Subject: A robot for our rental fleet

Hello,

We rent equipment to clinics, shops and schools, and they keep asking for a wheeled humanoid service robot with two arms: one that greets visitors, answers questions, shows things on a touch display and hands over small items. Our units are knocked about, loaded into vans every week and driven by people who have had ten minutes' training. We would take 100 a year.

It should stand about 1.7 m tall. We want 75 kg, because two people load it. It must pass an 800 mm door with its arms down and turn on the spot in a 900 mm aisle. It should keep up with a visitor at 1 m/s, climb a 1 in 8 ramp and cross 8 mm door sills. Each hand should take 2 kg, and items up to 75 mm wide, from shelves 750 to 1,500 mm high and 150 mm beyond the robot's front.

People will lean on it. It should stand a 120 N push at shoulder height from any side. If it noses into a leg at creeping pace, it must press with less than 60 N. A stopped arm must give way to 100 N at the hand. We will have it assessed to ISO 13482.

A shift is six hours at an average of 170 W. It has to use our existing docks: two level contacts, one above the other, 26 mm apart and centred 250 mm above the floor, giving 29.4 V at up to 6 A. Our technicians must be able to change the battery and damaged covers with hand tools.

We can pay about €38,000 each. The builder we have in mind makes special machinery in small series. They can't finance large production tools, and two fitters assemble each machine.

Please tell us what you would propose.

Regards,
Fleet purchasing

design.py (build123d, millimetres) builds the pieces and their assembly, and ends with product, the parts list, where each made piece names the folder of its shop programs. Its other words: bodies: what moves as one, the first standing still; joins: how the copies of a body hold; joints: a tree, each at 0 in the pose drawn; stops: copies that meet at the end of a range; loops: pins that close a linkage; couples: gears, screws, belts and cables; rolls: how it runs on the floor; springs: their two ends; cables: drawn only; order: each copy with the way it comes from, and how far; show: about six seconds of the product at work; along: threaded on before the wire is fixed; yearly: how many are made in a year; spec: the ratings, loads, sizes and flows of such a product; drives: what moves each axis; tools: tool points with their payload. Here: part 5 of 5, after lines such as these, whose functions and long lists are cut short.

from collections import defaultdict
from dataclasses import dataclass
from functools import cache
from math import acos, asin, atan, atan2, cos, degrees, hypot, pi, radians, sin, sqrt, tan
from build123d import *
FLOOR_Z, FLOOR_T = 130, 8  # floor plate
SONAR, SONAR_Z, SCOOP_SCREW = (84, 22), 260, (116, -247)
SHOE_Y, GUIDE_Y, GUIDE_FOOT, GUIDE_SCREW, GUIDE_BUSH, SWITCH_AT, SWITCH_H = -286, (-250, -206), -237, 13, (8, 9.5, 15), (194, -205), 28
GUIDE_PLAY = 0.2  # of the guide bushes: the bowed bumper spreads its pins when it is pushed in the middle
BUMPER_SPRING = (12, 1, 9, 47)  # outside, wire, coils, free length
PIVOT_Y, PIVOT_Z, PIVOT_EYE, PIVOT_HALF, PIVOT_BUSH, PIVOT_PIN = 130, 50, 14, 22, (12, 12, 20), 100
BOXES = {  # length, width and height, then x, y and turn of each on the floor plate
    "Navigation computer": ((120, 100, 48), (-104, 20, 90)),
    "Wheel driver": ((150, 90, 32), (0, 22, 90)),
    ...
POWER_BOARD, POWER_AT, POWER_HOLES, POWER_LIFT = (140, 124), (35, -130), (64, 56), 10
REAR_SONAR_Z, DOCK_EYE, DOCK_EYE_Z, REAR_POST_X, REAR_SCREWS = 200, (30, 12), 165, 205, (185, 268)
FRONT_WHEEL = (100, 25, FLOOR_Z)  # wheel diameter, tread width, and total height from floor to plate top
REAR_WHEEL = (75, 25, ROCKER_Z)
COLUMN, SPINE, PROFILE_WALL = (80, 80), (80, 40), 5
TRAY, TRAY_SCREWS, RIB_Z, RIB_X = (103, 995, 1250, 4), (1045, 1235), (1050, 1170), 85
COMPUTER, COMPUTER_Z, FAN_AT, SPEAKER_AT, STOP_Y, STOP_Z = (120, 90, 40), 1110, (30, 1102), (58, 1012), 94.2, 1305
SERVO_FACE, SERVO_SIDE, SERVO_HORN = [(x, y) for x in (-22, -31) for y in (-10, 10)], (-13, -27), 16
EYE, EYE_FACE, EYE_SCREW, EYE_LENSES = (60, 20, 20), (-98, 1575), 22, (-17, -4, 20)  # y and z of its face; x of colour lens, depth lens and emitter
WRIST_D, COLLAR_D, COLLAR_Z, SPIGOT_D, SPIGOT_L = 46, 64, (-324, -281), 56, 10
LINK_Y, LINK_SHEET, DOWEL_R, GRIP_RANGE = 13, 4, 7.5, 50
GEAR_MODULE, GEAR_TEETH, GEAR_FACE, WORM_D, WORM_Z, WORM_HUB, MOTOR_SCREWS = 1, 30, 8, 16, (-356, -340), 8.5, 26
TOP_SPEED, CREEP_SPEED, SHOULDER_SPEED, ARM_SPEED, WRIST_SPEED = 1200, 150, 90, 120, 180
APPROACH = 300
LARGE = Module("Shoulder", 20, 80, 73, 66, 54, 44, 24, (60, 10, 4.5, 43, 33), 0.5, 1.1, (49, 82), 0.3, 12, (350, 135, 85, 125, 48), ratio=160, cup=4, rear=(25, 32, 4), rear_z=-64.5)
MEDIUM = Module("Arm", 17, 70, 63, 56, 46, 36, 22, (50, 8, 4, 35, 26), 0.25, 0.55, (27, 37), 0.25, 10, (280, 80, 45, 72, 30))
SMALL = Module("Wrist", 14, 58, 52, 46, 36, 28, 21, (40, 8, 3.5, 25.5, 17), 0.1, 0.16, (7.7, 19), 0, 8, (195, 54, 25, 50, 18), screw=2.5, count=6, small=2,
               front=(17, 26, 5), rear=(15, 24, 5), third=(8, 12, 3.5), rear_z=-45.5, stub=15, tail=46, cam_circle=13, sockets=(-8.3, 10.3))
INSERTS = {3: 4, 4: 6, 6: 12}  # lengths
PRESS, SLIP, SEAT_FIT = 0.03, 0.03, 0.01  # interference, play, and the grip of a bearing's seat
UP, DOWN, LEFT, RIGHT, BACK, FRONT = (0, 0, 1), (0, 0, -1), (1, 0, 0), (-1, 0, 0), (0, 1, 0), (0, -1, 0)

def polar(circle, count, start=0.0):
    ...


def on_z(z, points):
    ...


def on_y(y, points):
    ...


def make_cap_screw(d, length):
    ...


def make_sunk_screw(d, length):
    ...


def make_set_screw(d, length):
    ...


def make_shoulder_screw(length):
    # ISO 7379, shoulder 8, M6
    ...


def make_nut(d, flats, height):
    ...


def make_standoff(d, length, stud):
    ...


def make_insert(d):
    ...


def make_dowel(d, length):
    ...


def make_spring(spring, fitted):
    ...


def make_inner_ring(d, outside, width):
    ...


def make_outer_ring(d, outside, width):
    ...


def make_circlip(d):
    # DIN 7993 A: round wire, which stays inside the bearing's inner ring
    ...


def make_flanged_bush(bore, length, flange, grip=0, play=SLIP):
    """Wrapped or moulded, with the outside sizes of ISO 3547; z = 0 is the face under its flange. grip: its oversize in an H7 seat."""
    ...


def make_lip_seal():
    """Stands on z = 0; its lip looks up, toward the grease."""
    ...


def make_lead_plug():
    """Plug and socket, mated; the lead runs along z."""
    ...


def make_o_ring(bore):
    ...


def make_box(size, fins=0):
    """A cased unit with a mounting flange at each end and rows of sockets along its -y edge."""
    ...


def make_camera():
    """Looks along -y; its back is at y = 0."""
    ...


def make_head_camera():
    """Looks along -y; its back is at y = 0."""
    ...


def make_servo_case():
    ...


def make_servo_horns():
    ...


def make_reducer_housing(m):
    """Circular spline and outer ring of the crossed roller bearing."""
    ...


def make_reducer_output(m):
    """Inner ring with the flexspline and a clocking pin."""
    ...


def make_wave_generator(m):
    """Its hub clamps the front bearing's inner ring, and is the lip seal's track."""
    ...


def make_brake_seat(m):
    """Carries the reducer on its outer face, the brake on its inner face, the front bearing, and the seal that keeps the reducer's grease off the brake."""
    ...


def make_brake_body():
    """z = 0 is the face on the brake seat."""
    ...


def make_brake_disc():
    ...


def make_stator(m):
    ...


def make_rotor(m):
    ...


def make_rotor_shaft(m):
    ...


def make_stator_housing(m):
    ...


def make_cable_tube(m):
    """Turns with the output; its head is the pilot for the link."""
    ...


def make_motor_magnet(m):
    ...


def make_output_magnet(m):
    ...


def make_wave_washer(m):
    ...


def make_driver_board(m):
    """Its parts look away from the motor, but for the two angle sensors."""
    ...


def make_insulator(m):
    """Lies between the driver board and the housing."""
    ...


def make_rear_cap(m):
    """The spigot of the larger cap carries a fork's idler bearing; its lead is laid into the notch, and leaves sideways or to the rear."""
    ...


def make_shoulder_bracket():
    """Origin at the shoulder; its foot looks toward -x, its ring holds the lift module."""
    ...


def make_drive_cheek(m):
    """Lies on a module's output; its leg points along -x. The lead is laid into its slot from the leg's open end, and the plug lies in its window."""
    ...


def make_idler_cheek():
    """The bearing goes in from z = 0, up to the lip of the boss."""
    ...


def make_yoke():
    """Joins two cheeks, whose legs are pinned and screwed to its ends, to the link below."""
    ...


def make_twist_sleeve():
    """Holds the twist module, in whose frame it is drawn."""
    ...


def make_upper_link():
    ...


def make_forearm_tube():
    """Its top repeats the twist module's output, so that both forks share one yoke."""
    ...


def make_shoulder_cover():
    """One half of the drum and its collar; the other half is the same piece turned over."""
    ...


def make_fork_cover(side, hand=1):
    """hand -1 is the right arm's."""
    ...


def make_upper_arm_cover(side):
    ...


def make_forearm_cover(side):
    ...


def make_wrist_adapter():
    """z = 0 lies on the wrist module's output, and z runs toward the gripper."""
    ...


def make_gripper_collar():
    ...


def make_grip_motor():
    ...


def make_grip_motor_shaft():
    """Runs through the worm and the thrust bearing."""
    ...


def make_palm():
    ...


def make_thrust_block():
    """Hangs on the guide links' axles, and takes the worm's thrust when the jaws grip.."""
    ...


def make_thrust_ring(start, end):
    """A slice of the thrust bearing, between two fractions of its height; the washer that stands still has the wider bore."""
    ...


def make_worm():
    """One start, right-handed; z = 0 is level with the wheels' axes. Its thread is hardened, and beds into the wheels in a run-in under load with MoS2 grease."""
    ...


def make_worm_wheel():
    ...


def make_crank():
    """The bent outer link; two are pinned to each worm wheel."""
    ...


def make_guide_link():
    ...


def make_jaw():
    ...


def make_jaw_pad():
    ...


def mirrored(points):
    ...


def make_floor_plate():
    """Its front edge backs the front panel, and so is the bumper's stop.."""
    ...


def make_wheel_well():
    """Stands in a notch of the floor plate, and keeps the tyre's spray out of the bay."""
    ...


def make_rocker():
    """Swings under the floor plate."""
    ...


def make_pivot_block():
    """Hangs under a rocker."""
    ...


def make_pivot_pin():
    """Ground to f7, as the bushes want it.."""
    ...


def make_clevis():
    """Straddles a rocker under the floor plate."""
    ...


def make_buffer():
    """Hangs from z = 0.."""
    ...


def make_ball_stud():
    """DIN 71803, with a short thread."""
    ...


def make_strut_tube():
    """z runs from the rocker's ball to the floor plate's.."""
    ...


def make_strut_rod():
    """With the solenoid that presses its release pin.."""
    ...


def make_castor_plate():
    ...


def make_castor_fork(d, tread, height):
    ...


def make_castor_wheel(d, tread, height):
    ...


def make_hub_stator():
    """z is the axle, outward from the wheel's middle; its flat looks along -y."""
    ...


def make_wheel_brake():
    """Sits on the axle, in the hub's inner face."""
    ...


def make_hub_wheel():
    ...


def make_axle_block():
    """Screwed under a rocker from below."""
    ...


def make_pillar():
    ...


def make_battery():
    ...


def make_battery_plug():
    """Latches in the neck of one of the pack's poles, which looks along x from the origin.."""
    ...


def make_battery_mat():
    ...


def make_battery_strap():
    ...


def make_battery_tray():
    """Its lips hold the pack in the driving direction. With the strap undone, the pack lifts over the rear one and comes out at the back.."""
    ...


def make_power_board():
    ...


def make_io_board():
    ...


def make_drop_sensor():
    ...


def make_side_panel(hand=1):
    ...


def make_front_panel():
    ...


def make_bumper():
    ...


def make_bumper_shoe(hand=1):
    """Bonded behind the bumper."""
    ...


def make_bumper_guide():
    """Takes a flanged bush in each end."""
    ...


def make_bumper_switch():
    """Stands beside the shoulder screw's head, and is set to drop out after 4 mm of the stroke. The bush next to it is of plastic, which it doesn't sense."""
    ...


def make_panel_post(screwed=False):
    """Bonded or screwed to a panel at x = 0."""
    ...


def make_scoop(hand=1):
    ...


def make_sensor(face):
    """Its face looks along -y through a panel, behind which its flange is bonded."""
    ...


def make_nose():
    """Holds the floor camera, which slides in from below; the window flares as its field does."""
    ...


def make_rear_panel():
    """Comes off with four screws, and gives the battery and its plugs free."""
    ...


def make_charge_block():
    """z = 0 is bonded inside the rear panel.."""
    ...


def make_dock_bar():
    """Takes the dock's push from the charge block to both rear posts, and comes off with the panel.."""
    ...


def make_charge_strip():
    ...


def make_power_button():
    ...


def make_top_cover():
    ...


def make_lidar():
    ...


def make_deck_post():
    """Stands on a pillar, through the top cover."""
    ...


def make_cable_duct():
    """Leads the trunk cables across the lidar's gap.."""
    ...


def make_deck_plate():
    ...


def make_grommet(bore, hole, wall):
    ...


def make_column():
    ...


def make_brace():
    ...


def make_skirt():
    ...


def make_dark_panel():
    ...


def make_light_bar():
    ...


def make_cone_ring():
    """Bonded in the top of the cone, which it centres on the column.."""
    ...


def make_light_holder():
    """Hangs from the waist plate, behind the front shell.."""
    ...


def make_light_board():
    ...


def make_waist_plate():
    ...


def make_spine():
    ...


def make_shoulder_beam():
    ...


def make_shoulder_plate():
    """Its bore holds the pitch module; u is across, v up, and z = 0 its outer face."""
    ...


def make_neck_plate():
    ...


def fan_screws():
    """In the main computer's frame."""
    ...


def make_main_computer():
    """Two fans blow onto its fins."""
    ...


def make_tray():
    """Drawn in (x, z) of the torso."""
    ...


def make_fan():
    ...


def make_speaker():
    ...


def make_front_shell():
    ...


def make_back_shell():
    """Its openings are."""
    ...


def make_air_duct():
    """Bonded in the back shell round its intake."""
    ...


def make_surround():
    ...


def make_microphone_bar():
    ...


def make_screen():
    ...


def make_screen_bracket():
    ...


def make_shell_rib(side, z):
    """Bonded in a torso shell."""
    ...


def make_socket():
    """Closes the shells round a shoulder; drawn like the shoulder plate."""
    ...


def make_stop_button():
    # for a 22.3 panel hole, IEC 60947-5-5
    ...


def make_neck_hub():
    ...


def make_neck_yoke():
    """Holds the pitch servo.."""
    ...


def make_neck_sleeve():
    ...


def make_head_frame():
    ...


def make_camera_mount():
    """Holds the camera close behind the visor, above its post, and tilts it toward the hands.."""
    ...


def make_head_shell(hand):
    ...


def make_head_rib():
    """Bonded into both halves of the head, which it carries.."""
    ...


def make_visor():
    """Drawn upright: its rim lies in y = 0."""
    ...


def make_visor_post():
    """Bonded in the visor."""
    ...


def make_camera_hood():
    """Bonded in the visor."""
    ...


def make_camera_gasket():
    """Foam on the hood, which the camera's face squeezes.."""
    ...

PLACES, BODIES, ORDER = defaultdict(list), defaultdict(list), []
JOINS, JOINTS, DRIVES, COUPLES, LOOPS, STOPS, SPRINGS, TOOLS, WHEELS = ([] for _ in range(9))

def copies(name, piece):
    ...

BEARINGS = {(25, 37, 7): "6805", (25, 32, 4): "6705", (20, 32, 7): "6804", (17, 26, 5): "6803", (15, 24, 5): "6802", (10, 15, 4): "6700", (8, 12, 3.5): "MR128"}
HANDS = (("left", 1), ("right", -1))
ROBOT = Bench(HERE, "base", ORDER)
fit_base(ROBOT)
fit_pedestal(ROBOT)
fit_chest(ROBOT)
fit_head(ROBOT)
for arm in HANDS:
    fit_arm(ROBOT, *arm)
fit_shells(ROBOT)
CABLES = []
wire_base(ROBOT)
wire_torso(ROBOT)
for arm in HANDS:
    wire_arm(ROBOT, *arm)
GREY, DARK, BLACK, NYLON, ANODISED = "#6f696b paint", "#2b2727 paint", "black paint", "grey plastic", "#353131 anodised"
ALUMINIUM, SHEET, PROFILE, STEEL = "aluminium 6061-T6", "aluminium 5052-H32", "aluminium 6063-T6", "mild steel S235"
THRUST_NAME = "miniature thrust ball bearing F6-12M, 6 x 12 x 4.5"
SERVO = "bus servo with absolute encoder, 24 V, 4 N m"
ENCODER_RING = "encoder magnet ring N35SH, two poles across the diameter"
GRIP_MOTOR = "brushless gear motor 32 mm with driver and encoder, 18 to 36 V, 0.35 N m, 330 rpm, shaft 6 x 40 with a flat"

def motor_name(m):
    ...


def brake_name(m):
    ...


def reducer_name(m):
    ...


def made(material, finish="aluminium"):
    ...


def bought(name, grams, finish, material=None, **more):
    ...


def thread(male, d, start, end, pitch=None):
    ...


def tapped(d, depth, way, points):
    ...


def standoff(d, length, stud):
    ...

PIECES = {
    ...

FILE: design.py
    "Skirt": made("ABS", GREY),
    "Cone ring": made("PA12", NYLON),
    "Light holder": made("PA12", NYLON),
    "Light board": made("FR4", "white"),
    "Dark panel": made("PA12", DARK),
    "Light bar": made("resin", "#19e0d8 plastic"),
    # torso
    "Waist plate": made(SHEET),
    "Spine": made(PROFILE),
    "Shoulder beam": made(ALUMINIUM),
    "Shoulder plate": made(ALUMINIUM),
    "Tray": made(SHEET),
    "Main computer": bought("vision and speech computer with microphone input, 12 V 60 W", 700, ANODISED, threads=tapped(4, 7, DOWN, on_z(COMPUTER[2], fan_screws()))),
    "Fan": bought("ball-bearing fan, 60 mm, 12 V 2 W", 32, "black plastic"),
    "Loudspeaker": bought("boxed loudspeaker 4 ohm 3 W", 35, "black plastic"),
    "Screen surround": made("PA12", DARK),
    "Screen": bought("touch screen 8 inch, 12 V 5 W", 290, "#123a6b plastic"),
    "Microphone bar": bought("linear array of four microphones, USB, 5 V", 35, "gloss black plastic"),
    "Screen bracket": made(SHEET),
    "Front shell": made("ABS", GREY),
    "Back shell": made("ABS", GREY),
    "Front lower rib": made("PA12", NYLON),
    "Front upper rib": made("PA12", NYLON),
    "Back lower rib": made("PA12", NYLON),
    "Back upper rib": made("PA12", NYLON),
    "Air duct": made("PA12", NYLON),
    "Stop button": bought("emergency stop button 22 mm, 40 mm head, twist release, 2 NC", 60, "red plastic", threads=[thread(True, 22, (0, 0, 0), (0, 0, -13), 1.5)]),
    "Stop button nut": bought("panel nut M22 x 1.5", 2, "black plastic", threads=[thread(False, 22, (0, 0, 0), (0, 0, 5), 1.5)]),
    "Shoulder socket": made("PA12", GREY),
    # neck and head
    "Neck plate": made(ALUMINIUM),
    "Neck servo": bought(SERVO, 72, "black plastic", threads=tapped(2.5, 6, DOWN, on_z(0, SERVO_FACE)) + [t for s in (1, -1) for t in tapped(2.5, 6, (0, -s, 0), [(x, 14 * s, -17) for x in SERVO_SIDE])]),
    "Neck servo horn": bought(SERVO, 10, "aluminium", threads=tapped(2.5, 5.5, DOWN, on_z(2, polar(SERVO_HORN, 4, 45))) + tapped(2.5, 5.5, UP, on_z(-36, polar(SERVO_HORN, 4, 45)))),
    "Neck hub": made(ALUMINIUM),
    "Neck yoke": made(ALUMINIUM),
    "Neck sleeve": made("PA12", DARK),
    "Head frame": made(ALUMINIUM),
    "Head rib": made("PA12", NYLON),
    "Left head shell": made("PA12", GREY),
    "Right head shell": made("PA12", GREY),
    "Camera mount": made(SHEET),
    "Head camera": bought("time-of-flight depth and colour camera 60 x 20 x 20, 940 nm, USB 3, 5 V 4 W", 55, "black plastic", threads=tapped(3, 6, FRONT, on_y(0, mirrored([(EYE_SCREW, 0)])))),
    "Visor": made("PC", "gloss black plastic"),  # smoked, and clear to infrared
    "Visor post": made("PA12", BLACK),
    "Camera hood": made("PA12", BLACK),
    "Camera gasket": made("foam", "black rubber"),
    # joint modules
    "Shoulder brake seat": made(ALUMINIUM),
    "Arm brake seat": made(ALUMINIUM),
    "Wrist brake seat": made(ALUMINIUM),
    "Shoulder rotor shaft": made("alloy steel 42CrMo4", "steel"),
    "Arm rotor shaft": made("alloy steel 42CrMo4", "steel"),
    "Wrist rotor shaft": made("alloy steel 42CrMo4", "steel"),
    "Shoulder stator housing": made(ALUMINIUM),
    "Arm stator housing": made(ALUMINIUM),
    "Wrist stator housing": made(ALUMINIUM),
    "Shoulder stator": bought(motor_name(LARGE), LARGE.grams[3], "copper"),
    "Arm stator": bought(motor_name(MEDIUM), MEDIUM.grams[3], "copper"),
    "Wrist stator": bought(motor_name(SMALL), SMALL.grams[3], "copper"),
    "Shoulder rotor": bought(motor_name(LARGE), LARGE.grams[4], "nickel"),
    "Arm rotor": bought(motor_name(MEDIUM), MEDIUM.grams[4], "nickel"),
    "Wrist rotor": bought(motor_name(SMALL), SMALL.grams[4], "nickel"),
    "Shoulder reducer": bought(reducer_name(LARGE), LARGE.grams[0], "steel"),
    "Arm reducer": bought(reducer_name(MEDIUM), MEDIUM.grams[0], "steel"),
    "Wrist reducer": bought(reducer_name(SMALL), SMALL.grams[0], "steel"),
    "Shoulder reducer output": bought(reducer_name(LARGE), LARGE.grams[1], "steel", threads=tapped(LARGE.screw, 7, DOWN, on_z(0, LARGE.outputs))),
    "Arm reducer output": bought(reducer_name(MEDIUM), MEDIUM.grams[1], "steel", threads=tapped(MEDIUM.screw, 7, DOWN, on_z(0, MEDIUM.outputs))),
    "Wrist reducer output": bought(reducer_name(SMALL), SMALL.grams[1], "steel", threads=tapped(SMALL.screw, 7, DOWN, on_z(0, SMALL.outputs))),
    "Shoulder wave generator": bought(reducer_name(LARGE), LARGE.grams[2], "steel"),
    "Arm wave generator": bought(reducer_name(MEDIUM), MEDIUM.grams[2], "steel"),
    "Wrist wave generator": bought(reducer_name(SMALL), SMALL.grams[2], "steel"),
    "Shoulder O-ring": {"bought": f"ORING {LARGE.recess + 4}x1"},
    "Arm O-ring": {"bought": f"ORING {MEDIUM.recess + 4}x1"},
    "Wrist O-ring": {"bought": f"ORING {SMALL.recess + 4}x1"},
    "Lip seal": bought("rotary shaft seal G 28 x 35 x 4, NBR", 2.5, "black rubber", "rubber"),
    "Brake": bought(brake_name(LARGE), 62, "blackened steel"),
    "Brake disc": bought(brake_name(LARGE), 10, "steel"),
    "Arm brake": bought(brake_name(MEDIUM), 62, "blackened steel"),
    "Arm brake disc": bought(brake_name(MEDIUM), 10, "steel"),
    "Shoulder wave washer": bought(f"wave spring washer for bearing {BEARINGS[LARGE.rear]}, 30 N", 0.6, "steel"),
    "Joint wave washer": bought(f"wave spring washer for bearing {BEARINGS[MEDIUM.rear]}, 50 N", 0.8, "steel"),
    "Wrist wave washer": bought(f"wave spring washer for bearing {BEARINGS[SMALL.rear]}, 50 N", 0.8, "steel"),
    "Joint cable tube": made("aluminium 7075-T6"),
    "Wrist cable tube": made("aluminium 7075-T6"),
    "Joint output magnet": bought(f"{ENCODER_RING}, bore {LARGE.third[0]}", 2, "black"),
    "Wrist output magnet": bought(f"{ENCODER_RING}, bore {SMALL.third[0]}", 2, "black"),
    "Joint motor magnet": bought(f"{ENCODER_RING}, bore {LARGE.stub}", 4, "black"),
    "Wrist motor magnet": bought(f"{ENCODER_RING}, bore {SMALL.stub}", 4, "black"),
    "Joint insulator": made("PET", "clear"),
    "Wrist insulator": made("PET", "clear"),
    "Joint driver board": made("FR4", "green"),
    "Wrist driver board": made("FR4", "green"),
    "Joint rear cap": made(ALUMINIUM),
    "Wrist rear cap": made(ALUMINIUM),
    "Standoff M2.5": standoff(2.5, LARGE.standoff, 6),
    "Standoff M2": standoff(2, SMALL.standoff, 5),
    "Circlip 10": bought("round wire snap ring DIN 7993 A10, wire 0.8", 0.12, "blackened steel", "spring steel", flexible=True),
    "Circlip 8": bought("round wire snap ring DIN 7993 A8, wire 0.8", 0.1, "blackened steel", "spring steel", flexible=True),
    # arms
    "Shoulder bracket": made(ALUMINIUM),
    "Lead plug": bought("keyed inline plug and socket XT30 2+2, 15 A and CAN", 3, "black plastic"),
    "Shoulder cover": made("PA12", GREY),
    "Shoulder drive cheek": made(ALUMINIUM),
    "Arm drive cheek": made(ALUMINIUM),
    "Idler cheek": made(ALUMINIUM),
    "Yoke": made(ALUMINIUM, ANODISED),
    "Twist sleeve": made(ALUMINIUM),
    "Upper link": made(ALUMINIUM),
    "Forearm tube": made(ALUMINIUM),
    "Left fork front cover": made("PA12", GREY),
    "Left fork back cover": made("PA12", GREY),
    "Right fork front cover": made("PA12", GREY),
    "Right fork back cover": made("PA12", GREY),
    "Upper arm front cover": made("ABS", GREY),
    "Upper arm back cover": made("ABS", GREY),
    "Forearm front cover": made("ABS", GREY),
    "Forearm back cover": made("ABS", GREY),
    # grippers
    "Wrist adapter": made(ALUMINIUM, ANODISED),
    "Gripper collar": made(ALUMINIUM, ANODISED),
    "Grip motor": bought(GRIP_MOTOR, 125, "steel", threads=tapped(3, 6, UP, on_z(COLLAR_Z[0] + 5, polar(MOTOR_SCREWS, 3, 90)))),
    "Grip motor shaft": bought(GRIP_MOTOR, 10, "steel"),
    "Worm": made("alloy steel 42CrMo4", "steel"),
    "Palm": made(ALUMINIUM, ANODISED),
    "Thrust block": made(ALUMINIUM, ANODISED),
    "Thrust bearing": bought(THRUST_NAME, 1.5, "steel"),
    "Thrust bearing washer": bought(THRUST_NAME, 0.7, "steel"),
    "Worm wheel": made("phosphor bronze", "bronze"),
    "Crank": made(ALUMINIUM, ANODISED),
    "Guide link": made(ALUMINIUM, ANODISED),
    "Jaw": made("PA12", DARK),
    "Jaw pad": made("rubber", "black rubber"),
}
for name, entry in PIECES.items():
    if "bought" not in entry:
        entry["folder"] = name.lower().replace(" ", "_")
STANDARDS = {"Cap screw": "ISO4762", "Countersunk screw": "ISO10642", "Set screw": "ISO4026", "Dowel": "ISO2338", "Nut": "ISO4032"}
PIECES |= {name: {"bought": name.replace(kind, code)} for name in PLACES for kind, code in STANDARDS.items() if name.startswith(kind)}
PIECES |= {f"Insert M{d}": {"bought": f"INSERT M{d}x{length}"} for d, length in INSERTS.items()}
PIECES |= {f"Bearing {code} {side} ring": {"bought": f"BEARING {code}"} if code.startswith("68") else bought(f"sealed ball bearing {code}, {size[0]} x {size[1]} x {size[2]}", grams, "steel")
           for size, code in BEARINGS.items() for side, grams in (("inner", round(size[0] ** 2 / 220, 1)), ("outer", round(size[0] ** 2 / 130, 1)))}

if __name__ == "__main__":
    assembly = Compound(children=[
        *copies("Floor plate", make_floor_plate()),  # Floor plate
        *copies("Castor plate", make_castor_plate()),  # Castor plate
        *copies("Castor fork", make_castor_fork(*REAR_WHEEL)),  # Castor fork
        *copies("Castor wheel", make_castor_wheel(*REAR_WHEEL)),  # Castor wheel
        *copies("Front castor plate", make_castor_plate()),  # Front castor plate
        *copies("Front castor fork", make_castor_fork(*FRONT_WHEEL)),  # Front castor fork
        *copies("Front castor wheel", make_castor_wheel(*FRONT_WHEEL)),  # Front castor wheel
        *copies("Rocker", make_rocker()),  # Rocker
        *copies("Pivot block", make_pivot_block()),  # Pivot block
        *copies("Pivot bush", make_flanged_bush(*PIVOT_BUSH, PRESS)),  # Pivot bush
        *copies("Clevis", make_clevis()),  # Clevis
        *copies("Pivot pin", make_pivot_pin()),  # Pivot pin
        *copies("Rocker buffer", make_buffer()),  # Rocker buffer
        *copies("Strut ball stud", make_ball_stud()),  # Strut ball stud
        *copies("Strut tube", make_strut_tube()),  # Strut tube
        *copies("Strut rod", make_strut_rod()),  # Strut rod
        *copies("Axle block", make_axle_block()),  # Axle block
        *copies("Hub motor", make_hub_stator()),  # Hub motor
        *copies("Hub motor wheel", make_hub_wheel()),  # Hub motor wheel
        *copies("Wheel brake", make_wheel_brake()),  # Wheel brake
        *copies("Floor grommet", make_grommet(8, 14, FLOOR_T)),  # Floor grommet
        *copies("Strut grommet", make_grommet(4, 8.5, FLOOR_T)),  # Strut grommet
        *copies("Wheel well", make_wheel_well()),  # Wheel well
        *copies("Battery", make_battery()),  # Battery
        *copies("Battery mat", make_battery_mat()),  # Battery mat
        *copies("Battery strap", make_battery_strap()),  # Battery strap
        *copies("Battery tray", make_battery_tray()),  # Battery tray
        *copies("Battery plug", make_battery_plug()),  # Battery plug
        *copies("Navigation computer", make_box(BOXES["Navigation computer"][0], 8)),  # Navigation computer
        *copies("Wheel driver", make_box(BOXES["Wheel driver"][0], 7)),  # Wheel driver
        *copies("Contactor", make_box(BOXES["Contactor"][0])),  # Contactor
        *copies("Safety relay", make_box(BOXES["Safety relay"][0])),  # Safety relay
        *copies("Converter", make_box(BOXES["Converter"][0], 5)),  # Converter
        *copies("Regulator", make_box(BOXES["Regulator"][0], 3)),  # Regulator
        *copies("Standoff M3", make_standoff(3, POWER_LIFT, 6)),  # Standoff M3
        *copies("Power board", make_power_board()),  # Power board
        *copies("IO board", make_io_board()),  # IO board
        *copies("Drop sensor", make_drop_sensor()),  # Drop sensor
        *copies("Front panel", make_front_panel()),  # Front panel
        *copies("Panel post", make_panel_post()),  # Panel post
        *copies("Rear post", make_panel_post(screwed=True)),  # Rear post
        *copies("Nose", make_nose()),  # Nose
        *copies("Depth camera", make_camera()),  # Depth camera
        *copies("Left scoop", make_scoop()),  # Left scoop
        *copies("Right scoop", make_scoop(-1)),  # Right scoop
        *copies("Ultrasonic sensor", make_sensor(SONAR)),  # Ultrasonic sensor
        *copies("Bumper", make_bumper()),  # Bumper
        *copies("Left bumper shoe", make_bumper_shoe()),  # Left bumper shoe
        *copies("Right bumper shoe", make_bumper_shoe(-1)),  # Right bumper shoe
        *copies("Bumper guide", make_bumper_guide()),  # Bumper guide
        *copies("Guide bush", make_flanged_bush(*GUIDE_BUSH, play=GUIDE_PLAY)),  # Guide bush
        *copies("Bumper spring", make_spring(BUMPER_SPRING, GUIDE_Y[0] - SHOE_Y)),  # Bumper spring
        *copies("Shoulder screw", make_shoulder_screw(GUIDE_Y[1] - SHOE_Y)),  # Shoulder screw
        *copies("Bumper switch", make_bumper_switch()),  # Bumper switch
        *copies("Pillar", make_pillar()),  # Pillar
        *copies("Rear panel", make_rear_panel()),  # Rear panel
        *copies("Charge block", make_charge_block()),  # Charge block
        *copies("Charge strip", make_charge_strip()),  # Charge strip
        *copies("Dock bar", make_dock_bar()),  # Dock bar
        *copies("Power button", make_power_button()),  # Power button
        *copies("Push button", make_power_button()),  # Push button
        *copies("Dock receiver", make_sensor(DOCK_EYE)),  # Dock receiver
        *copies("Power button nut", make_nut(19, 22, 3)),  # Power button nut
        *copies("Left side panel", make_side_panel()),  # Left side panel
        *copies("Right side panel", make_side_panel(-1)),  # Right side panel
        *copies("Top cover", make_top_cover()),  # Top cover
        *copies("Lidar", make_lidar()),  # Lidar
        *copies("Deck post", make_deck_post()),  # Deck post
        *copies("Cable duct", make_cable_duct()),  # Cable duct
        *copies("Deck plate", make_deck_plate()),  # Deck plate
        *copies("Column", make_column()),  # Column
        *copies("Column grommet", make_grommet(5, 10, PROFILE_WALL)),  # Column grommet
        *copies("Brace", make_brace()),  # Brace
        *copies("Skirt", make_skirt()),  # Skirt
        *copies("Cone ring", make_cone_ring()),  # Cone ring
        *copies("Light holder", make_light_holder()),  # Light holder
        *copies("Light board", make_light_board()),  # Light board
        *copies("Dark panel", make_dark_panel()),  # Dark panel
        *copies("Light bar", make_light_bar()),  # Light bar
        *copies("Waist plate", make_waist_plate()),  # Waist plate
        *copies("Spine", make_spine()),  # Spine
        *copies("Shoulder beam", make_shoulder_beam()),  # Shoulder beam
        *copies("Shoulder plate", make_shoulder_plate()),  # Shoulder plate
        *copies("Tray", make_tray()),  # Tray
        *copies("Main computer", make_main_computer()),  # Main computer
        *copies("Fan", make_fan()),  # Fan
        *copies("Loudspeaker", make_speaker()),  # Loudspeaker
        *copies("Screen surround", make_surround()),  # Screen surround
        *copies("Screen", make_screen()),  # Screen
        *copies("Microphone bar", make_microphone_bar()),  # Microphone bar
        *copies("Screen bracket", make_screen_bracket()),  # Screen bracket
        *copies("Front shell", make_front_shell()),  # Front shell
        *copies("Back shell", make_back_shell()),  # Back shell
        *copies("Air duct", make_air_duct()),  # Air duct
        *copies("Front lower rib", make_shell_rib(-1, RIB_Z[0])),  # Front lower rib
        *copies("Front upper rib", make_shell_rib(-1, RIB_Z[1])),  # Front upper rib
        *copies("Back lower rib", make_shell_rib(1, RIB_Z[0])),  # Back lower rib
        *copies("Back upper rib", make_shell_rib(1, RIB_Z[1])),  # Back upper rib
        *copies("Stop button", make_stop_button()),  # Stop button
        *copies("Stop button nut", make_nut(22, 27, 5)),  # Stop button nut
        *copies("Shoulder socket", make_socket()),  # Shoulder socket
        *copies("Neck plate", make_neck_plate()),  # Neck plate
        *copies("Neck servo", make_servo_case()),  # Neck servo
        *copies("Neck servo horn", make_servo_horns()),  # Neck servo horn
        *copies("Neck hub", make_neck_hub()),  # Neck hub
        *copies("Neck yoke", make_neck_yoke()),  # Neck yoke
        *copies("Neck sleeve", make_neck_sleeve()),  # Neck sleeve
        *copies("Head frame", make_head_frame()),  # Head frame
        *copies("Head rib", make_head_rib()),  # Head rib
        *copies("Left head shell", make_head_shell(1)),  # Left head shell
        *copies("Right head shell", make_head_shell(-1)),  # Right head shell
        *copies("Camera mount", make_camera_mount()),  # Camera mount
        *copies("Head camera", make_head_camera()),  # Head camera
        *copies("Visor", make_visor()),  # Visor
        *copies("Visor post", make_visor_post()),  # Visor post
        *copies("Camera hood", make_camera_hood()),  # Camera hood
        *copies("Camera gasket", make_camera_gasket()),  # Camera gasket
        *copies("Shoulder brake seat", make_brake_seat(LARGE)),  # Shoulder brake seat
        *copies("Arm brake seat", make_brake_seat(MEDIUM)),  # Arm brake seat
        *copies("Wrist brake seat", make_brake_seat(SMALL)),  # Wrist brake seat
        *copies("Shoulder rotor shaft", make_rotor_shaft(LARGE)),  # Shoulder rotor shaft
        *copies("Arm rotor shaft", make_rotor_shaft(MEDIUM)),  # Arm rotor shaft
        *copies("Wrist rotor shaft", make_rotor_shaft(SMALL)),  # Wrist rotor shaft
        *copies("Shoulder stator housing", make_stator_housing(LARGE)),  # Shoulder stator housing
        *copies("Arm stator housing", make_stator_housing(MEDIUM)),  # Arm stator housing
        *copies("Wrist stator housing", make_stator_housing(SMALL)),  # Wrist stator housing
        *copies("Shoulder stator", make_stator(LARGE)),  # Shoulder stator
        *copies("Arm stator", make_stator(MEDIUM)),  # Arm stator
        *copies("Wrist stator", make_stator(SMALL)),  # Wrist stator
        *copies("Shoulder rotor", make_rotor(LARGE)),  # Shoulder rotor
        *copies("Arm rotor", make_rotor(MEDIUM)),  # Arm rotor
        *copies("Wrist rotor", make_rotor(SMALL)),  # Wrist rotor
        *copies("Shoulder reducer", make_reducer_housing(LARGE)),  # Shoulder reducer
        *copies("Arm reducer", make_reducer_housing(MEDIUM)),  # Arm reducer
        *copies("Wrist reducer", make_reducer_housing(SMALL)),  # Wrist reducer
        *copies("Shoulder reducer output", make_reducer_output(LARGE)),  # Shoulder reducer output
        *copies("Arm reducer output", make_reducer_output(MEDIUM)),  # Arm reducer output
        *copies("Wrist reducer output", make_reducer_output(SMALL)),  # Wrist reducer output
        *copies("Shoulder wave generator", make_wave_generator(LARGE)),  # Shoulder wave generator
        *copies("Arm wave generator", make_wave_generator(MEDIUM)),  # Arm wave generator
        *copies("Wrist wave generator", make_wave_generator(SMALL)),  # Wrist wave generator
        *copies("Shoulder O-ring", make_o_ring(LARGE.recess + 4)),  # Shoulder O-ring
        *copies("Arm O-ring", make_o_ring(MEDIUM.recess + 4)),  # Arm O-ring
        *copies("Wrist O-ring", make_o_ring(SMALL.recess + 4)),  # Wrist O-ring
        *copies("Brake", make_brake_body()),  # Brake
        *copies("Brake disc", make_brake_disc()),  # Brake disc
        *copies("Arm brake", make_brake_body()),  # Arm brake
        *copies("Arm brake disc", make_brake_disc()),  # Arm brake disc
        *copies("Lip seal", make_lip_seal()),  # Lip seal
        *copies("Shoulder wave washer", make_wave_washer(LARGE)),  # Shoulder wave washer
        *copies("Joint wave washer", make_wave_washer(MEDIUM)),  # Joint wave washer
        *copies("Wrist wave washer", make_wave_washer(SMALL)),  # Wrist wave washer
        *copies("Joint cable tube", make_cable_tube(LARGE)),  # Joint cable tube
        *copies("Wrist cable tube", make_cable_tube(SMALL)),  # Wrist cable tube
        *copies("Joint output magnet", make_output_magnet(LARGE)),  # Joint output magnet
        *copies("Wrist output magnet", make_output_magnet(SMALL)),  # Wrist output magnet
        *copies("Joint motor magnet", make_motor_magnet(LARGE)),  # Joint motor magnet
        *copies("Wrist motor magnet", make_motor_magnet(SMALL)),  # Wrist motor magnet
        *copies("Joint insulator", make_insulator(LARGE)),  # Joint insulator
        *copies("Wrist insulator", make_insulator(SMALL)),  # Wrist insulator
        *copies("Joint driver board", make_driver_board(LARGE)),  # Joint driver board
        *copies("Wrist driver board", make_driver_board(SMALL)),  # Wrist driver board
        *copies("Joint rear cap", make_rear_cap(LARGE)),  # Joint rear cap
        *copies("Wrist rear cap", make_rear_cap(SMALL)),  # Wrist rear cap
        *copies("Standoff M2.5", make_standoff(2.5, LARGE.standoff, 6)),  # Standoff M2.5
        *copies("Standoff M2", make_standoff(2, SMALL.standoff, 5)),  # Standoff M2
        *copies("Circlip 10", make_circlip(10)),  # Circlip 10
        *copies("Circlip 8", make_circlip(8)),  # Circlip 8
        *copies("Shoulder bracket", make_shoulder_bracket()),  # Shoulder bracket
        *copies("Lead plug", make_lead_plug()),  # Lead plug
        *copies("Shoulder cover", make_shoulder_cover()),  # Shoulder cover
        *copies("Shoulder drive cheek", make_drive_cheek(LARGE)),  # Shoulder drive cheek
        *copies("Arm drive cheek", make_drive_cheek(MEDIUM)),  # Arm drive cheek
        *copies("Idler cheek", make_idler_cheek()),  # Idler cheek
        *copies("Yoke", make_yoke()),  # Yoke
        *copies("Twist sleeve", make_twist_sleeve()),  # Twist sleeve
        *copies("Upper link", make_upper_link()),  # Upper link
        *copies("Forearm tube", make_forearm_tube()),  # Forearm tube
        *copies("Left fork front cover", make_fork_cover(-1)),  # Left fork front cover
        *copies("Left fork back cover", make_fork_cover(1)),  # Left fork back cover
        *copies("Right fork front cover", make_fork_cover(-1, -1)),  # Right fork front cover
        *copies("Right fork back cover", make_fork_cover(1, -1)),  # Right fork back cover
        *copies("Upper arm front cover", make_upper_arm_cover(-1)),  # Upper arm front cover
        *copies("Upper arm back cover", make_upper_arm_cover(1)),  # Upper arm back cover
        *copies("Forearm front cover", make_forearm_cover(-1)),  # Forearm front cover
        *copies("Forearm back cover", make_forearm_cover(1)),  # Forearm back cover
        *copies("Wrist adapter", make_wrist_adapter()),  # Wrist adapter
        *copies("Gripper collar", make_gripper_collar()),  # Gripper collar
        *copies("Grip motor", make_grip_motor()),  # Grip motor
        *copies("Grip motor shaft", make_grip_motor_shaft()),  # Grip motor shaft
        *copies("Worm", make_worm()),  # Worm
        *copies("Palm", make_palm()),  # Palm
        *copies("Thrust block", make_thrust_block()),  # Thrust block
        *copies("Thrust bearing", make_thrust_ring(0, 0.7)),  # Thrust bearing
        *copies("Thrust bearing washer", make_thrust_ring(0.7, 1)),  # Thrust bearing washer
        *copies("Worm wheel", make_worm_wheel()),  # Worm wheel
        *copies("Crank", make_crank()),  # Crank
        *copies("Guide link", make_guide_link()),  # Guide link
        *copies("Jaw", make_jaw()),  # Jaw
        *copies("Jaw pad", make_jaw_pad()),  # Jaw pad
        *copies("Bearing 6805 inner ring", make_inner_ring(25, 37, 7)),  # Bearing 6805 inner ring
        *copies("Bearing 6805 outer ring", make_outer_ring(25, 37, 7)),  # Bearing 6805 outer ring
        *copies("Bearing 6705 inner ring", make_inner_ring(25, 32, 4)),  # Bearing 6705 inner ring
        *copies("Bearing 6705 outer ring", make_outer_ring(25, 32, 4)),  # Bearing 6705 outer ring
        *copies("Bearing 6804 inner ring", make_inner_ring(20, 32, 7)),  # Bearing 6804 inner ring
        *copies("Bearing 6804 outer ring", make_outer_ring(20, 32, 7)),  # Bearing 6804 outer ring
        *copies("Bearing 6803 inner ring", make_inner_ring(17, 26, 5)),  # Bearing 6803 inner ring
        *copies("Bearing 6803 outer ring", make_outer_ring(17, 26, 5)),  # Bearing 6803 outer ring
        *copies("Bearing 6802 inner ring", make_inner_ring(15, 24, 5)),  # Bearing 6802 inner ring
        *copies("Bearing 6802 outer ring", make_outer_ring(15, 24, 5)),  # Bearing 6802 outer ring
        *copies("Bearing 6700 inner ring", make_inner_ring(10, 15, 4)),  # Bearing 6700 inner ring
        *copies("Bearing 6700 outer ring", make_outer_ring(10, 15, 4)),  # Bearing 6700 outer ring
        *copies("Bearing MR128 inner ring", make_inner_ring(8, 12, 3.5)),  # Bearing MR128 inner ring
        *copies("Bearing MR128 outer ring", make_outer_ring(8, 12, 3.5)),  # Bearing MR128 outer ring
        *copies("Dowel 2x8", make_dowel(2, 8)),  # Dowel 2x8
        *copies("Dowel 3x8", make_dowel(3, 8)),  # Dowel 3x8
        *copies("Dowel 3x10", make_dowel(3, 10)),  # Dowel 3x10
        *copies("Dowel 3x34", make_dowel(3, 34)),  # Dowel 3x34
        *copies("Dowel 4x34", make_dowel(4, 34)),  # Dowel 4x34
        *copies("Dowel 5x12", make_dowel(5, 12)),  # Dowel 5x12
        *copies("Dowel 5x16", make_dowel(5, 16)),  # Dowel 5x16
        *copies("Dowel 5x44", make_dowel(5, 44)),  # Dowel 5x44
        *copies("Insert M3", make_insert(3)),  # Insert M3
        *copies("Insert M4", make_insert(4)),  # Insert M4
        *copies("Insert M6", make_insert(6)),  # Insert M6
        *copies("Nut M3", make_nut(3, 5.5, 2.4)),  # Nut M3
        *copies("Cap screw M2x8", make_cap_screw(2, 8)),  # Cap screw M2x8
        *copies("Cap screw M2.5x6", make_cap_screw(2.5, 6)),  # Cap screw M2.5x6
        *copies("Cap screw M2.5x10", make_cap_screw(2.5, 10)),  # Cap screw M2.5x10
        *copies("Cap screw M2.5x12", make_cap_screw(2.5, 12)),  # Cap screw M2.5x12
        *copies("Cap screw M2.5x20", make_cap_screw(2.5, 20)),  # Cap screw M2.5x20
        *copies("Cap screw M2.5x25", make_cap_screw(2.5, 25)),  # Cap screw M2.5x25
        *copies("Cap screw M3x6", make_cap_screw(3, 6)),  # Cap screw M3x6
        *copies("Cap screw M3x8", make_cap_screw(3, 8)),  # Cap screw M3x8
        *copies("Cap screw M3x10", make_cap_screw(3, 10)),  # Cap screw M3x10
        *copies("Cap screw M3x12", make_cap_screw(3, 12)),  # Cap screw M3x12
        *copies("Cap screw M3x20", make_cap_screw(3, 20)),  # Cap screw M3x20
        *copies("Cap screw M3x30", make_cap_screw(3, 30)),  # Cap screw M3x30
        *copies("Cap screw M4x6", make_cap_screw(4, 6)),  # Cap screw M4x6
        *copies("Cap screw M4x8", make_cap_screw(4, 8)),  # Cap screw M4x8
        *copies("Cap screw M4x10", make_cap_screw(4, 10)),  # Cap screw M4x10
        *copies("Cap screw M4x12", make_cap_screw(4, 12)),  # Cap screw M4x12
        *copies("Cap screw M4x16", make_cap_screw(4, 16)),  # Cap screw M4x16
        *copies("Cap screw M4x20", make_cap_screw(4, 20)),  # Cap screw M4x20
        *copies("Cap screw M5x8", make_cap_screw(5, 8)),  # Cap screw M5x8
        *copies("Cap screw M5x10", make_cap_screw(5, 10)),  # Cap screw M5x10
        *copies("Cap screw M5x16", make_cap_screw(5, 16)),  # Cap screw M5x16
        *copies("Cap screw M5x20", make_cap_screw(5, 20)),  # Cap screw M5x20
        *copies("Cap screw M6x10", make_cap_screw(6, 10)),  # Cap screw M6x10
        *copies("Cap screw M6x12", make_cap_screw(6, 12)),  # Cap screw M6x12
        *copies("Cap screw M6x20", make_cap_screw(6, 20)),  # Cap screw M6x20
        *copies("Cap screw M6x25", make_cap_screw(6, 25)),  # Cap screw M6x25
        *copies("Cap screw M8x10", make_cap_screw(8, 10)),  # Cap screw M8x10
        *copies("Cap screw M8x25", make_cap_screw(8, 25)),  # Cap screw M8x25
        *copies("Cap screw M8x40", make_cap_screw(8, 40)),  # Cap screw M8x40

        *copies("Cap screw M8x80", make_cap_screw(8, 80)),  # Cap screw M8x80
        *copies("Countersunk screw M2x5", make_sunk_screw(2, 5)),  # Countersunk screw M2x5
        *copies("Countersunk screw M2.5x6", make_sunk_screw(2.5, 6)),  # Countersunk screw M2.5x6
        *copies("Countersunk screw M3x8", make_sunk_screw(3, 8)),  # Countersunk screw M3x8
        *copies("Countersunk screw M3x10", make_sunk_screw(3, 10)),  # Countersunk screw M3x10
        *copies("Countersunk screw M3x16", make_sunk_screw(3, 16)),  # Countersunk screw M3x16
        *copies("Countersunk screw M4x10", make_sunk_screw(4, 10)),  # Countersunk screw M4x10
        *copies("Countersunk screw M5x16", make_sunk_screw(5, 16)),  # Countersunk screw M5x16
        *copies("Countersunk screw M6x20", make_sunk_screw(6, 20)),  # Countersunk screw M6x20
        *copies("Countersunk screw M8x25", make_sunk_screw(8, 25)),  # Countersunk screw M8x25
        *copies("Set screw M3x4", make_set_screw(3, 4)),  # Set screw M3x4
        *copies("Set screw M6x8", make_set_screw(6, 8)),  # Set screw M6x8
        *copies("Set screw M8x10", make_set_screw(8, 10)),  # Set screw M8x10
    ])

product = {
    "name": "X7 wheeled humanoid",
    "yearly": 100,
    "pieces": PIECES,
    "bodies": dict(BODIES),
    "joins": JOINS,
    "joints": JOINTS,
    "drives": DRIVES,
    "tools": TOOLS,
    "couples": COUPLES,
    "loops": LOOPS,
    "stops": STOPS,
    "springs": SPRINGS,
    "rolls": {"along": FRONT, "wheels": WHEELS},
    # Battery rail: the pack, 25.9 V (22 to 29.4), behind its own 60 A fuse, through 120 A plugs and two cores of 16 mm2 to 85 A terminals on the power board; the contactors' cores have 10 mm2.
    #   The dock charges it with 29.4 V, 6 A through the strips, a fuse and a diode.
    # Control rail: 24 V, 1.6 A from the first regulator, behind a 3 A fuse and the power button. It feeds the safety relay, the contactors' coils, the converter's relay and the IO board.
    #   Held down, the release button lifts the wheels' brakes from this rail, so that the robot can be pushed.
    # Stop: each contact of the stop button has its own channel of the safety relay. Its instant contacts tell the wheel driver and the IO board to brake;
    #   after 1 s its delayed contacts drop two contactors in series. It starts again only by the reset button, and only if the mirror contacts of both and of the precharge relay say open.
    #   Precharge: from the first contactor through a 2 A fuse, a relay that the second channel pulls for about 1 s, and 4.7 ohm. A relay on the charged rail then lets the second contactor close.
    # Guards: each bumper switch and drop sensor holds a relay on the IO board while all is well. Their contacts, in series, feed the wheel driver's forward and reverse enable inputs,
    #   and the lidar's field output its input for more than creep speed: a trip or a broken lead brakes the wheels with no computer in the way. The driver also brakes if its bus is silent for 50 ms.
    # Drive rail: the pack's voltage, 45 A with every axis at its rated torque and speed, behind both contactors. All sixteen drives hang on it, and all ten brakes close when it falls.
    #   The drivers take 20 to 33 V at least, and pulse their motors and brakes to 24 V.
    #   Wheel driver, 20 A fuse, 2 x 7 A: both hub motors with their encoders and brakes (0.5 A), a cable through each axle.
    #   Each arm, 15 A fuse, 14.3 A: five driver boards, then the grip motor's own driver; supply and CAN bus share one cable. A shoulder at peak torque and full speed draws 9 A.
    #   A driver board feeds its motor (5.5 A, 12 A peak; wrist 1.5 A, 2.5 A peak) and its brake (0.3 A) through the housing's back wall, and carries both angle sensors.
    #   They are linear Hall sensors, calibrated with their module, so that each ring's field is taken off the other's. The output ring tells which turn the motor is in, and the motor ring the fine angle.
    #   A shoulder's current is held to its reducer's peak torque. The shoulders' brakes slip at about 86 N at the hand of a hanging arm, so that it can be pushed away; a loaded arm held out takes up to 130 N.
    #   Neck, 3 A fuse, then 24 V from the second regulator: both servos in a chain; only their bus comes from the main computer.
    # Logic rail: 12 V, 12 A from the converter, whose input has a 10 A fuse and the control rail's relay. No plug of one rail fits a socket of another.
    #   Navigation computer, seven sockets: supply, floor camera, lidar, the link to the chest, a CAN bus for each arm, and one for the IO board and the wheel driver.
    #   IO board, a keyed socket each: bumper switches, drop sensors and the struts' solenoids (0.4 A) on 24 V; ultrasonic sensors, dock receiver and light board on 12 V; lidar field, stop state, dock voltage.
    #   Main computer: screen, microphones, loudspeakers, fans, head camera.
    "cables": CABLES,
    "order": ORDER,
    "show": [
        {"move": {"roll": APPROACH, "neck yaw": 25, "neck pitch": 18}, "seconds": 1},
        {"move": {"left shoulder pitch": 45, "left shoulder lift": 12, "left elbow": 45, "left wrist": 60, "left grip": GRIP_RANGE}, "seconds": 1.2},
        {"move": {"left shoulder pitch": 65, "left elbow": 15, "left grip": 22}, "seconds": 0.9},
        {"move": {"left shoulder pitch": 20, "left arm twist": 35, "left elbow": 80, "left wrist": 0, "neck yaw": -25, "neck pitch": -10,
                  "right shoulder pitch": 55, "right shoulder lift": 45, "right arm twist": 40, "right elbow": 60, "right wrist": -70, "right grip": GRIP_RANGE}, "seconds": 1.5},
        {"move": {"roll": 0, **{f"{side} {axis}": 0 for side, _ in HANDS for axis in ("shoulder pitch", "shoulder lift", "arm twist", "elbow", "wrist", "grip")},
                  "neck yaw": 0, "neck pitch": 0}, "seconds": APPROACH / CREEP_SPEED},
    ],
    # 170 W is the mean over a shift: computers 70, screen and sensors 20, brakes and boards 35, motors 45.
    "spec": {"grams": 75000, "size": [None, None, 1700], "volts": 25.9, "watts": 170, "run_hours": 6},
}
